We need a controller board for our 300 mm load ports, the units that open wafer pods for a process tool. It reads the port's sensors, switches its valves and lamps, and talks to the host. Think 2,000 a year and a middling price. When the processor electronics fail or go obsolete, a technician must be able to change them without unplugging the port's cables. Port options are set by hand and must hold with the power off.

It mounts on the port's plate, in a space 250 mm square. Left and right here are as seen from behind the plate. Fixing points are the corners and mid-sides of a 217 mm square. Seven take M3 screws from behind, reaching 4 to 5 mm past the plate. The right middle one is a pillar 8 mm high, tapped M3, with its own screw. The cables have IEC 60603-13 plugs: 50-way for host (left), sensors (right) and valves (bottom), and 10-way for the mapper (top left). Fitters push them with up to 75 N. Leave a place for our option card: M3 holes on a 74 mm square, 12 mm off its carrier, with a 40-way 1.27 mm stacking receptacle 32 mm right and 0.5 mm below the middle of its holes.

There are two 24 V ±10% supplies, 5 A each. The emergency stop cuts the drive one; the controller must keep running, and no valve may switch on by itself when power returns. I want at least 30 isolated inputs, 24 valve or lamp outputs, ten host handshake outputs and two RS-232 ports. Thirteen 1.5 W valves may be on together, and a shorted valve cable mustn't kill the board. It's cleanroom air, 5 to 40 °C, no fan. We assemble electronics ourselves and have the usual board, sheet-metal, machining, moulding, cable and catalogue suppliers.

# The design

## What the port fixes

The 8 mm pillar sets the distance from plate to board. A processor card or a jumper with its shunt needs more height than that, so all electronic parts go on the face away from the plate. The technician reaches the plugs from there too. The solder side faces the plate.

The loads are a 75 N push on a plug at the board's edge, the push that seats a replaceable processor, and vibration. Electrically, the worst case is 26.4 V in 40 °C air with every load on.

## Changing the processor with the cables in place

| Layout | Result |
|---|---|
| Everything on one board | Changing the processor means drawing every plug. Rejected. |
| Card standing on one edge | A 58 mm card puts its centre 29 mm out from its connector, and needs guides against vibration. Rejected. |
| Card flat on posts | Four screws release it, and all cables stay on the main board. Chosen. |

The option card already demands a 12 mm gap and 1.27 mm stacking connectors. I use both for the processor card, so one post length serves all eight places.

I allow 120 contacts. A single 120-way connector of this family would be about 88 mm long (59 × 1.27 + 12.7) and would guide only one side of the card. Two 60-way pairs, each 49.5 mm long and 43.18 mm apart, guide both sides.

The processor card is 58 × 90 mm, on posts at 48 × 80 mm. Its edge stays 6 mm from the nearest option-post centre, which limits how far the option card may overhang there.

## Making two connector pairs meet at once

Each housing has 2.3 mm retaining pins in 2.4 mm holes, so it can sit 0.05 mm off. Four housings add up to 0.2 mm of spacing error. The noses have 0.15 mm of play a side, so two pairs absorb 0.3 mm. The remaining 0.1 mm is for drilling error, and paired connectors are soldered in a jig that holds their spacing.

The connectors must locate the card, not the screws. A post can sit 0.1 mm off in its 3.2 mm hole, and the two housings of a pair add 0.1 mm. The card's holes are therefore 3.4 mm, which gives an M3 screw 0.2 mm a side.

The posts stop the card with the housings overlapping 3.1 mm and 0.4 mm still free, so clamping force passes through the posts and not the solder joints. Two cut corners on each nose allow one way round only.

The tails stand in four staggered rows. Neighbouring 0.8 mm holes are 2.29 mm apart, leaving 1.49 mm between them for pads and tracks. Two straight rows at 1.27 mm would leave 0.47 mm. The option plug hangs from the same face as the receptacles but is the opposite half, so its hole pattern is mirrored.

## Standing on the plate

| Mounting | Result |
|---|---|
| Loose 8 mm spacers | The port's screws reach only 5 mm past the plate and never get to the board. Rejected. |
| Standoffs with a stud, nutted to the board | The screws enter a 6 mm deep thread, and the standoffs stay with the board. Chosen. |

The stud is 8 mm long. Board, washers and nut take 1.6 + 0.5 + 1.0 + 2.4 = 5.5 mm, so 2.5 mm shows past the nut. On the solder side, a screw head with its washers stands 3.9 mm high, 4.1 mm clear of the plate.

The board is 228 mm square, 5.5 mm beyond the fixing centres. A 6 mm washer there keeps 2.5 mm from the edge. Each 50-way header is centred within 3 mm of the middle of a 108.5 mm bay between two fixings. The pillar at the eighth hole helps to bear the push on the sensors' plug, and the board must be screwed to it so that drawing the plug doesn't lift the edge. I estimate 1.5 mm of bending there under 75 N, and about 6 mm without the pillar.

## Two supplies and a noisy port

The circuit and the cable headers aren't in the model yet. The circuit goes into the boards' layout files, which also place the headers' pin holes and the small parts.

- **Supplies.** Control and drive each have a 3 A slow-blow fuse. All loads together take 55 W, or 2.3 A at 24 V over both supplies. The drive supply feeds the valves, so cutting it leaves the logic running.
- **Isolation.** Couplers and isolated converters bridge a 2 mm copper-free band between field and logic grounds. An input passes about (24 − 1.2) / 4,300 = 5.3 mA.
- **Valves.** Latches hold the outputs and stay disabled after a reset until the firmware has cleared them. A voltage detector on the drive supply disables them in the same way when it falls under 20 V, which is 1.6 V below the supply's lowest 21.6 V. Each output switch limits a short, and each 24 V feed has a resettable fuse, rated 0.75 A and at least 30 V. It trips at about 1.5 A, well within what the 5 A supply drives into a shorted cable. The thirteen valves are shared five, four and four over three feeds.
- **Options.** Eleven three-pin jumpers hold their settings without power and can be read by eye. All stand clear of the processor card.

## Pieces and how they are made

| Piece | Material | Process and what it asks |
|---|---|---|
| Main board, 1 | FR4, 1.6 mm | Etched in six layers, drilled, plated, routed; all parts on one face for reflow, then wave soldering |
| Processor card, 1 | FR4, 1.6 mm | The same in four layers, made in panels |
| Stacking connectors: 2 receptacles, 3 plugs | Glass-filled PBT, phosphor bronze | Bought; holes follow the catalogue |
| Jumper headers and shunts, 11 each | Glass-filled PBT; phosphor bronze pins | Bought; a 0.64 mm square pin is 0.91 mm across corners, so its hole is 1.0 mm |
| Standoffs, 7; posts, 8 | Brass, nickel-plated | Bought in catalogue lengths |
| Screws M3 × 8, 12; nuts, 7 | Steel, nickel-plated | Bought |
| Plain and spring washers, 19 each | Steel; spring steel | Bought |

At 2,000 a year, catalogue hardware avoids tooling. One screw length serves both ends of a post: each screw enters 8 − 3.1 = 4.9 mm, so two leave 2.2 mm between their tips in a 12 mm post.

## Order of assembly

1. Reflow the surface parts on both boards.
2. Insert and solder the headers, receptacles, option plug and jumpers. Solder the two plugs to the card.
3. Wash and dry both boards, then push on the shunts.
4. Screw the eight posts to the component side.
5. Fit the seven standoffs to the solder side, with washers and nuts.
6. Press the card home and fit its four screws.
7. Test every channel.

## Check against the brief

| Target | Verdict |
|---|---|
| 250 mm square space | Met: 228 mm |
| Port fixings, 8 mm pillar | Met: 217 mm square, 8 mm standoffs, 6 mm thread for screws reaching 5 mm |
| Option card | Holes, gap and plug met: posts on 74 mm, 12 mm gap, plug at 32 and 0.5 mm. Outline open: beside the processor card, the option card must end less than 6 mm past its hole centres. The buyer must be asked for its size; if it is wider, the processor card has to move |
| Port's cable plugs | Places provided on the sides asked for; pin fit to be tested |
| 75 N plug push | To be tested; estimate 1.5 mm at the sensors' plug |
| Processor changed with cables in place | Met in layout; insertion force to be worked out and tested, see below |
| Options held without power | Met: jumpers |
| 30 inputs, 24 outputs | To be tested; the circuit is to have 36 and 29 |
| Ten handshake outputs, two RS-232 ports | To be tested; left to the circuit |
| 24 V ±10%, 5 A each | Load is within the supplies; both voltage limits to be tested |
| Runs on through a stop; no valve restarts | To be tested. Loss of drive voltage disables the latches in hardware, as a reset does. If clearing them after a stop were left to the firmware alone and it failed to, the port could move by itself on someone's hand |
| Thirteen 1.5 W valves together | To be tested. Five draw 5 × 1.5 / 24 = 0.31 A, or 0.34 A at 26.4 V before diode loss; a hot fuse holds an estimated 68% of its rating, here 0.68 × 0.75 = 0.51 A. A 0.5 A fuse would hold 0.34 A, which leaves no margin |
| Shorted valve cable | To be tested |
| 5 to 40 °C, no fan | To be tested; about 8 W warms the boards |
| Cleanroom | Masked boards and plated hardware; cleanliness to be tested |
| Middling price | Not costed; the boards and bought parts must be priced before release |

These weak spots come from my own choices and stay open:

- **No support in the middle.** Taking the board as a plate held along a 217 mm square, with a stiffness of about 7,700 N·mm, it bows 0.0116 × 217² / 7,700 = 0.07 mm per newton at its centre. The 4.1 mm under the screw heads is gone at about 58 N, or 0.5 N for each of 120 contacts. Eight point supports are softer still. A card changed on the port should go in one end at a time, with the power off. That alone doesn't settle it: the connectors' mating force must be taken from their data sheet, and if it can bring the screw heads to the plate, the board needs an 8 mm high support near its middle, which the model lacks.
- **Short contact wipe.** The leaves rest only about 1 mm past the ends of the plug's contacts. This and the stacking hole pattern need checking against the data sheet before the boards are released.
- **Little margin for bigger valves.** When hot, a feed carries five 2 W valves, which draw 0.46 A at 26.4 V, but only four of 2.5 W.
- **Handshake outputs.** These are not short-proof. The current and return wiring of the host's inputs must be known before a limit for each output can be worked out.

The model doesn't have this change yet: it still lacks short-proof handshake outputs.

design.py (build123d, millimetres) builds the pieces and their assembly, and ends with product, the parts list, where each made piece names the folder of its shop programs. Its other words: joins: how the copies of a body hold; order: each copy with the way it comes from, and how far; show: about six seconds of the product at work; stands: false if it is held, hung or bolted down; mounted: what a wall, door or bench holds; part_of: the larger machine; yearly: how many are made in a year; spec: the ratings, loads, sizes and flows of such a product.

FILE: design.py
"""Load port interface board with its processor card, solder side up."""
from build123d import *

UP = (Align.CENTER, Align.CENTER, Align.MIN)
DOWN = (Align.CENTER, Align.CENTER, Align.MAX)

# Boards
BOARD, BOARD_T = 228, 1.6
MOUNT_PITCH, SCREW_HOLE = 108.5, 3.2  # the port's plate takes the standoffs with ISO metric M3 screws
CPU_SITE, CPU_POSTS = (40, 1), (48, 80)
OPTION_SITE, OPTION_POSTS = (-32, -30), (74, 74)
CARD, CARD_HOLE = (58, 90), 3.4  # its screws have play, so that the connectors alone locate it
CARD_GAP = 12

# Latch headers to IEC 60603-13: centre, direction from pin 1 along the row, ways
PITCH, FIXING_HOLE, FIXING_BEYOND = 2.54, 2.4, 8.9
HEADERS = {"host": ((-107, 51.5), 90, 50), "sensors": ((104.3, 54), 90, 50),
           "valves": ((55, -107.2), 0, 50), "mapper": ((-84, 107.2), 180, 10)}

# Half-pitch (1.27) stacking connectors, their tails in four staggered rows
CPU_WAYS, CPU_APART = 60, 17 * PITCH
OPTION_WAYS, OPTION_PLUG = 40, (0, -30.5)
TAIL_ROWS, TAIL_L, TAIL_D, TAIL_HOLE = 1.905, 3.1, 0.6, 0.8  # the solder round tails and pins is left off
PEG_BEYOND, PEG_L, PEG_D, PEG_HOLE = 3.6, 2.6, 2.3, 2.4  # retaining pins, which locate each housing within 0.05
ROOT = 1.5  # tails and pins reach so far into the housing
STACK_W, STACK_ENDS = 8, 12.7
PLUG_BASE, PLUG_H, BLADE_W = 3.5, 7, 1.4
MATING, NOSE_W, NOSE_ENDS, SLOT_W, KEY, PLAY = 3.1, 6, 5, 3.8, 1.5, 0.15
LEAD_IN = 0.4  # on nose, mouth and blade: the card centres itself from 0.9 aside
CONTACT_W, CONTACT_T, LEAF_X, LEAF_PRESS = 0.5, 0.2, 1.4, 0.25
SOCKET_H = CARD_GAP - PLUG_H + MATING
END_PLAY = PLUG_H - PLUG_BASE - MATING  # the posts stop the card before the housings meet

# Three-pin jumpers at 2.54 pitch: x, y, angle. The block of three is spread so that their bodies clear each other
JUMPERS = [(-41, 38.1, 0), (-47.7, 15.8, 0), (-44.1, 15.8, 0), (-40.5, 15.8, 0), (-87.6, -71.3, 0), (-14.3, -76.8, 90),
           (26.3, -76.8, 90), (35.1, -76.8, 90), (74.4, -12.2, 0), (74.4, -30, 0), (-11.5, -94.4, 0)]
PIN_W, PIN_L, PIN_HOLE = 0.64, 5.8, 1
SHUNT = (2.4, 5, 6)

# M3 fixings
M3, M3_PITCH, HEX_AF, HEX_ROUND, HEX_CHAMFER = 3, 0.5, 5.5, 6.5, 0.4
STANDOFF_L, STUD_L, THREAD_DEPTH = 8, 8, 6
SCREW_L, HEAD_D, HEAD_H, HEAD_R = 8, 5.6, 2.4, 1.2
RECESS_D, RECESS_W, RECESS_DEPTH = 3.2, 0.7, 1.7
WASHER_D, WASHER_T = 6, 0.5
LOCK_D, LOCK_BORE, LOCK_T, LOCK_SPLIT = 5.6, 3.1, 1, 0.2
NUT_H = 2.4

# Heights, from the heads of the card's screws
CARD_Z = HEAD_H + LOCK_T + WASHER_T
PARTS_Z = CARD_Z + BOARD_T + CARD_GAP
SOLDER_Z = PARTS_Z + BOARD_T


def corners(size, centre=(0, 0)):
    return [(centre[0] + i * size[0] / 2, centre[1] + j * size[1] / 2) for i in (-1, 1) for j in (-1, 1)]


def fixing_holes(centre, angle, ways):
    reach = Vector((ways / 2 - 1) * PITCH / 2 + FIXING_BEYOND, 0).rotate(Axis.Z, angle)
    return [(centre[0] + s * reach.X, centre[1] + s * reach.Y) for s in (-1, 1)]


def span(ways):
    return (ways / 2 - 1) * PITCH / 2


def tails(ways, hand=1):
    """Tails by pin number: a receptacle's seen from its solder side, or with hand = -1 a plug's."""
    return [(hand * (row - k % 2 + 0.5) * TAIL_ROWS, span(ways) / 2 - k * PITCH / 2)
            for row in (1, -1) for k in range(ways // 2)]


def pegs(ways):
    return [(0, s * (span(ways) / 2 + PEG_BEYOND)) for s in (-1, 1)]


MOUNTS = [(i * MOUNT_PITCH, j * MOUNT_PITCH) for i in (-1, 0, 1) for j in (-1, 0, 1) if i or j]
# The eighth hole must be screwed to a pillar of the port, as high as the standoffs: it bears the sensors' plug
STANDOFFS = [p for p in MOUNTS if p != (MOUNT_PITCH, 0)]
CARD_POSTS = corners(CPU_POSTS, CPU_SITE)
POSTS = CARD_POSTS + corners(OPTION_POSTS, OPTION_SITE)
FIXINGS = [p for header in HEADERS.values() for p in fixing_holes(*header)]
CARD_PLUGS = [(s * CPU_APART / 2, 0) for s in (-1, 1)]
SOCKETS = [(CPU_SITE[0] + x, CPU_SITE[1] + y) for x, y in CARD_PLUGS]
JUMPER_PLACES = [Location((x, y), angle) for x, y, angle in JUMPERS]


def make_main_board():
    with BuildPart() as board:
        with BuildSketch():
            Rectangle(BOARD, BOARD)
            with Locations(MOUNTS + POSTS):
                Circle(SCREW_HOLE / 2, mode=Mode.SUBTRACT)
            with Locations(FIXINGS):
                Circle(FIXING_HOLE / 2, mode=Mode.SUBTRACT)
            with Locations(SOCKETS):
                add(stacking_holes(CPU_WAYS), mode=Mode.SUBTRACT)
            with Locations(OPTION_PLUG):
                add(stacking_holes(OPTION_WAYS, -1), mode=Mode.SUBTRACT)
            with Locations(JUMPER_PLACES), GridLocations(0, PITCH, 1, 3):
                Circle(PIN_HOLE / 2, mode=Mode.SUBTRACT)
        extrude(amount=BOARD_T)
    return board.part


def make_processor_card():
    with BuildPart() as card:
        with BuildSketch():
            Rectangle(*CARD)
            with Locations(corners(CPU_POSTS)):
                Circle(CARD_HOLE / 2, mode=Mode.SUBTRACT)
            with Locations(CARD_PLUGS):
                add(stacking_holes(CPU_WAYS), mode=Mode.SUBTRACT)
        extrude(amount=BOARD_T)
    return card.part


def stacking_holes(ways, hand=1):
    with BuildSketch() as holes:
        with Locations(tails(ways, hand)):
            Circle(TAIL_HOLE / 2)
        with Locations(pegs(ways)):
            Circle(PEG_HOLE / 2)
    return holes.sketch


def keyed(ways, more=0):
    """The nose's outline: two cut corners let it enter one way round only."""
    with BuildSketch() as outline:
        Rectangle(NOSE_W + 2 * more, span(ways) + NOSE_ENDS + 2 * more)
        chamfer(outline.vertices().group_by(Axis.X)[0], KEY)
    return outline.sketch


def contacts(ways, hand, path):
    """Tails, retaining pins, and strips that rise from the tails along the path (x, z)."""
    with BuildPart() as metal:
        for k, (x, y) in enumerate(tails(ways, hand)):
            if k % (ways // 2) < 2:  # the first contact of each tail row, repeated along it
                side = 1 if x > 0 else -1
                with BuildPart(mode=Mode.PRIVATE) as contact:
                    with BuildSketch(Plane.XZ):
                        strip = path + [(u + CONTACT_T, z) for u, z in path[::-1]]
                        Polygon([(side * u, z) for u, z in strip][::-side], align=None)
                        with Locations(((x + side * path[0][0]) / 2, ROOT)):
                            Rectangle(abs(x - side * path[0][0]) + 2 * CONTACT_T, CONTACT_T, align=DOWN[1:])
                    extrude(amount=CONTACT_W / 2, both=True)
                    with Locations((x, 0, ROOT)):
                        Cylinder(TAIL_D / 2, ROOT + TAIL_L, align=DOWN)
                with Locations([(0, y - n * PITCH) for n in range(ways // 4)]):
                    add(contact.part)
        with BuildPart() as pins:
            with Locations([(x, y, ROOT) for x, y in pegs(ways)]):
                Cylinder(PEG_D / 2, ROOT + PEG_L, align=DOWN)
            fillet(pins.edges().group_by(Axis.Z)[0], PEG_L - BOARD_T)
    return metal.part


def make_plug_contacts(ways):
    return contacts(ways, 1, [(BLADE_W / 2, ROOT), (BLADE_W / 2, PLUG_H - CONTACT_W)])


def make_receptacle_contacts(ways):
    crown = BLADE_W / 2 + CONTACT_T - LEAF_PRESS  # the leaves are drawn free; the plug spreads them
    return contacts(ways, -1, [(LEAF_X, ROOT), (crown, SOCKET_H - MATING / 2), (LEAF_X, SOCKET_H - CONTACT_T)])


def make_plug(ways):
    with BuildPart() as plug:
        Box(STACK_W, span(ways) + STACK_ENDS, PLUG_BASE, align=UP)
        with BuildSketch(Plane.XY.offset(PLUG_BASE)):
            add(keyed(ways, (STACK_W - NOSE_W) / 2))
            add(keyed(ways, PLAY), mode=Mode.SUBTRACT)
            Rectangle(BLADE_W, span(ways) + PITCH / 2)
        extrude(amount=PLUG_H - PLUG_BASE)
        blade, rim = plug.faces().group_by(Axis.Z)[-1].sort_by(SortBy.AREA)
        chamfer(blade.edges() + rim.inner_wires()[0].edges(), LEAD_IN)
        add(make_plug_contacts(ways), mode=Mode.SUBTRACT)
    return plug.part


def make_receptacle(ways):
    with BuildPart() as receptacle:
        Box(STACK_W, span(ways) + STACK_ENDS, SOCKET_H - MATING - END_PLAY, align=UP)
        with BuildSketch():
            add(keyed(ways), rotation=180)
        extrude(amount=SOCKET_H)
        chamfer(receptacle.edges().group_by(Axis.Z)[-1], LEAD_IN)
        with Locations((0, 0, ROOT)):
            Box(SLOT_W, span(ways) + PITCH, SOCKET_H, align=UP, mode=Mode.SUBTRACT)
        add(make_receptacle_contacts(ways), mode=Mode.SUBTRACT)
    return receptacle.part


def make_jumper_contacts():
    with BuildPart() as pins:
        with Locations((0, 0, -TAIL_L)), GridLocations(0, PITCH, 1, 3):
            Box(PIN_W, PIN_W, TAIL_L + PITCH + PIN_L, align=UP)
    return pins.part


def make_jumper():
    with BuildPart() as jumper:
        Box(PITCH, 3 * PITCH, PITCH, align=UP)
        add(make_jumper_contacts(), mode=Mode.SUBTRACT)
    return jumper.part


def make_shunt():  # the spring clip inside it grips two pins
    with BuildPart() as shunt:
        Box(*SHUNT, align=UP)
        with GridLocations(0, PITCH, 1, 2):
            Box(PIN_W, PIN_W, SHUNT[2], align=UP, mode=Mode.SUBTRACT)
    return shunt.part


def hexagon(length):
    """Hexagon bar with turned ends."""
    with BuildPart() as bar:
        Cylinder(HEX_ROUND / 2, length, align=UP)
        chamfer(bar.edges().filter_by(GeomType.CIRCLE), HEX_CHAMFER)
        with BuildSketch():
            RegularPolygon(HEX_AF / 2, 6, major_radius=False)
        extrude(amount=length, mode=Mode.INTERSECT)
    return bar.part


def make_standoff():
    with BuildPart() as standoff:
        add(hexagon(STANDOFF_L))
        with Locations((0, 0, STANDOFF_L)):
            CounterSinkHole(M3 / 2, M3 / 2 + HEX_CHAMFER, THREAD_DEPTH, 90)
        Cylinder(M3 / 2, STUD_L, align=DOWN)
    return standoff.part


def make_post(length=CARD_GAP):
    with BuildPart() as post:
        add(hexagon(length))
        Hole(M3 / 2)
    return post.part


def make_nut():
    return make_post(NUT_H)


def make_screw():
    with BuildPart() as screw:
        Cylinder(HEAD_D / 2, HEAD_H, align=UP)
        fillet(screw.edges().sort_by(Axis.Z)[-1], HEAD_R)
        Cylinder(M3 / 2, SCREW_L, align=DOWN)
        for plane in (Plane.XZ, Plane.YZ):  # cross recess
            with BuildSketch(plane):
                with Locations((0, HEAD_H - RECESS_DEPTH / 2)):
                    Trapezoid(RECESS_D, RECESS_DEPTH, 60, rotation=180)
            extrude(amount=RECESS_W / 2, both=True, mode=Mode.SUBTRACT)
    return screw.part


def make_washer():
    with BuildPart() as washer:
        Cylinder(WASHER_D / 2, WASHER_T, align=UP)
        Hole(SCREW_HOLE / 2)
    return washer.part


def make_spring_washer():
    with BuildPart() as washer:  # drawn pressed flat
        Cylinder(LOCK_D / 2, LOCK_T, align=UP)
        Hole(LOCK_BORE / 2)
        with Locations(Location((LOCK_D / 2, 0, LOCK_T / 2), (30, 0, 0))):
            Box(LOCK_D / 2, LOCK_SPLIT, 2 * LOCK_T, mode=Mode.SUBTRACT)
    return washer.part


def upward(points, z):
    return [Location((x, y, z)) for x, y in points]


def downward(points, z):
    return [Location((x, y, z), (0, 180, 0)) for x, y in points]


SCREW_SEATS = upward(POSTS, SOLDER_Z) + downward(CARD_POSTS, CARD_Z)
NUT_SEATS = downward(STANDOFFS, PARTS_Z)
JUMPER_SEATS = [at * Pos(Z=PARTS_Z) * Rot(Y=180) for at in JUMPER_PLACES]

if __name__ == "__main__":
    receptacle, leaves = make_receptacle(CPU_WAYS), make_receptacle_contacts(CPU_WAYS)
    plug, blades = make_plug(CPU_WAYS), make_plug_contacts(CPU_WAYS)
    standoff, post, nut, screw = make_standoff(), make_post(), make_nut(), make_screw()
    washer, spring_washer = make_washer(), make_spring_washer()
    jumper, pins, shunt = make_jumper(), make_jumper_contacts(), make_shunt()
    option = downward([OPTION_PLUG], PARTS_Z)[0]
    assembly = Compound(children=[
        Location((0, 0, PARTS_Z)) * make_main_board(),  # Main board-1
        Location((*CPU_SITE, CARD_Z)) * make_processor_card(),  # Processor card-1
        *[at * receptacle for at in downward(SOCKETS, PARTS_Z)],  # Receptacle
        *[at * leaves for at in downward(SOCKETS, PARTS_Z)],  # Receptacle contacts
        *[at * plug for at in upward(SOCKETS, CARD_Z + BOARD_T)],  # Card plug
        *[at * blades for at in upward(SOCKETS, CARD_Z + BOARD_T)],  # Card plug contacts
        option * make_plug(OPTION_WAYS),  # Option plug-1
        option * make_plug_contacts(OPTION_WAYS),  # Option plug contacts-1
        *[at * jumper for at in JUMPER_SEATS],  # Jumper
        *[at * pins for at in JUMPER_SEATS],  # Jumper contacts
        *[at * Pos(0, -PITCH / 2, PITCH) * shunt for at in JUMPER_SEATS],  # Shunt
        *[at * standoff for at in upward(STANDOFFS, SOLDER_Z)],  # Standoff
        *[at * post for at in downward(POSTS, PARTS_Z)],  # Post
        *[at * washer for at in SCREW_SEATS + NUT_SEATS],  # Washer
        *[at * Pos(Z=WASHER_T) * spring_washer for at in SCREW_SEATS + NUT_SEATS],  # Spring washer
        *[at * Pos(Z=WASHER_T + LOCK_T) * screw for at in SCREW_SEATS],  # Screw
        *[at * Pos(Z=WASHER_T + LOCK_T) * nut for at in NUT_SEATS],  # Nut
    ])


def copies(name, numbers):
    return [f"{name}-{n}" for n in numbers]


def put(names, side):
    return {"put": names, "from": [0, 0, side], "travel": 20}


def fasten(name, numbers, seats, side):
    return [put(copies(*kind), side) for kind in (("Washer", seats), ("Spring washer", seats), (name, numbers))]


def thread(male, start, end):
    return {"male": male, "d": M3, "pitch": M3_PITCH, "from": [0, 0, start], "to": [0, 0, end]}


def connector(name, kind, ways, **more):
    bought = f"{kind}, {ways}-way"
    return {name: {"bought": bought, "material": "PBT-GF30 V0", "finish": "light grey plastic", "grams": ways / 20},
            f"{name} contacts": {"bought": bought, "material": "phosphor bronze", "finish": "tin", "grams": ways / 40, **more}}


def unit(name, n):
    return [f"{name}-{n}", f"{name} contacts-{n}"]


STACKING = "1.27 mm pitch, 0.5 A board-to-board stacking"
JUMPER_NUMBERS = range(1, len(JUMPERS) + 1)
# Paired connectors are soldered in a jig that holds their spacing
SOLDERED = [("Receptacle", 1, "Main board-1"), ("Receptacle", 2, "Main board-1"), ("Option plug", 1, "Main board-1"),
            ("Card plug", 1, "Processor card-1"), ("Card plug", 2, "Processor card-1"),
            *[("Jumper", n, "Main board-1") for n in JUMPER_NUMBERS]]

product = {
    "name": "Load port interface board with processor card",
    "yearly": 2000,
    "pieces": {
        "Main board": {"folder": "main_board", "material": "FR4", "finish": "green"},
        "Processor card": {"folder": "processor_card", "material": "FR4", "finish": "green"},
        **connector("Receptacle", f"{STACKING} receptacle", CPU_WAYS, flexible=True),
        **connector("Card plug", f"{STACKING} plug", CPU_WAYS),
        **connector("Option plug", f"{STACKING} plug", OPTION_WAYS),
        **connector("Jumper", "2.54 mm pitch pin header", 3),
        "Shunt": {"bought": "push-on jumper shunt with spring clip, 2.54 mm pitch", "material": "PBT-GF30 V0",
                  "finish": "black plastic", "grams": 0.1},
        "Standoff": {"bought": "nickel-plated hexagon spacer M3, 8 long, with stud 8 long", "material": "brass",
                     "finish": "nickel", "grams": 1.9,
                     "threads": [thread(True, 0, -STUD_L), thread(False, STANDOFF_L, STANDOFF_L - THREAD_DEPTH)]},
        "Post": {"bought": "nickel-plated hexagon spacer M3, 12 long, tapped through", "material": "brass",
                 "finish": "nickel", "grams": 2.1, "threads": [thread(False, 0, CARD_GAP)]},
        "Washer": {"bought": "small washer ISO 7092 M3, 3.2 x 6 x 0.5", "material": "steel", "finish": "nickel", "grams": 0.08},
        "Spring washer": {"bought": "spring lock washer M3, DIN 7980, square section, 3.1 x 5.6 x 1",
                          "material": "spring steel", "finish": "nickel", "grams": 0.1},
        "Screw": {"bought": "ISO7045 M3x8", "finish": "nickel"},
        "Nut": {"bought": "ISO4032 M3", "finish": "nickel"},
    },
    "joins": [[f"{name} contacts-{n}", board, "solder"] for name, n, board in SOLDERED]
    + [[f"Shunt-{n}", f"Jumper contacts-{n}", "clamp"] for n in JUMPER_NUMBERS],
    "order": [
        {"put": ["Main board-1"]},
        put(unit("Receptacle", 1), -1), put(unit("Receptacle", 2), -1), put(unit("Option plug", 1), -1),
        *[put(unit("Jumper", n), -1) for n in JUMPER_NUMBERS], put(copies("Shunt", JUMPER_NUMBERS), -1),
        put(copies("Post", range(1, 9)), -1), *fasten("Screw", range(1, 9), range(1, 9), 1),
        put(copies("Standoff", range(1, 8)), 1), *fasten("Nut", range(1, 8), range(13, 20), -1),
        {"group": "card", "steps": [{"put": ["Processor card-1"]}, put(unit("Card plug", 1), 1), put(unit("Card plug", 2), 1)]},
        put(["@card"], -1), *fasten("Screw", range(9, 13), range(9, 13), -1),
    ],
    "show": [{"light": True, "seconds": 2}, {"light": False, "seconds": 1}, {"light": True, "seconds": 3}],
    "stands": False,
    "part_of": "wafer load port",
    "mounted": copies("Standoff", range(1, 8)),  # and the main board at its eighth hole
    "spec": {"size": [BOARD, BOARD, None], "volts": 24, "range_c": [5, 40],
             "watts": 55,  # from both supplies, with all sensors, valves and lamps on; about 8 of them warm the boards
             "mates": [[name, "M3", [x, y, SOLDER_Z + STANDOFF_L], [0, 0, 1]]
                       for name, (x, y) in zip(copies("Standoff", range(1, 8)), STANDOFFS)]},
}
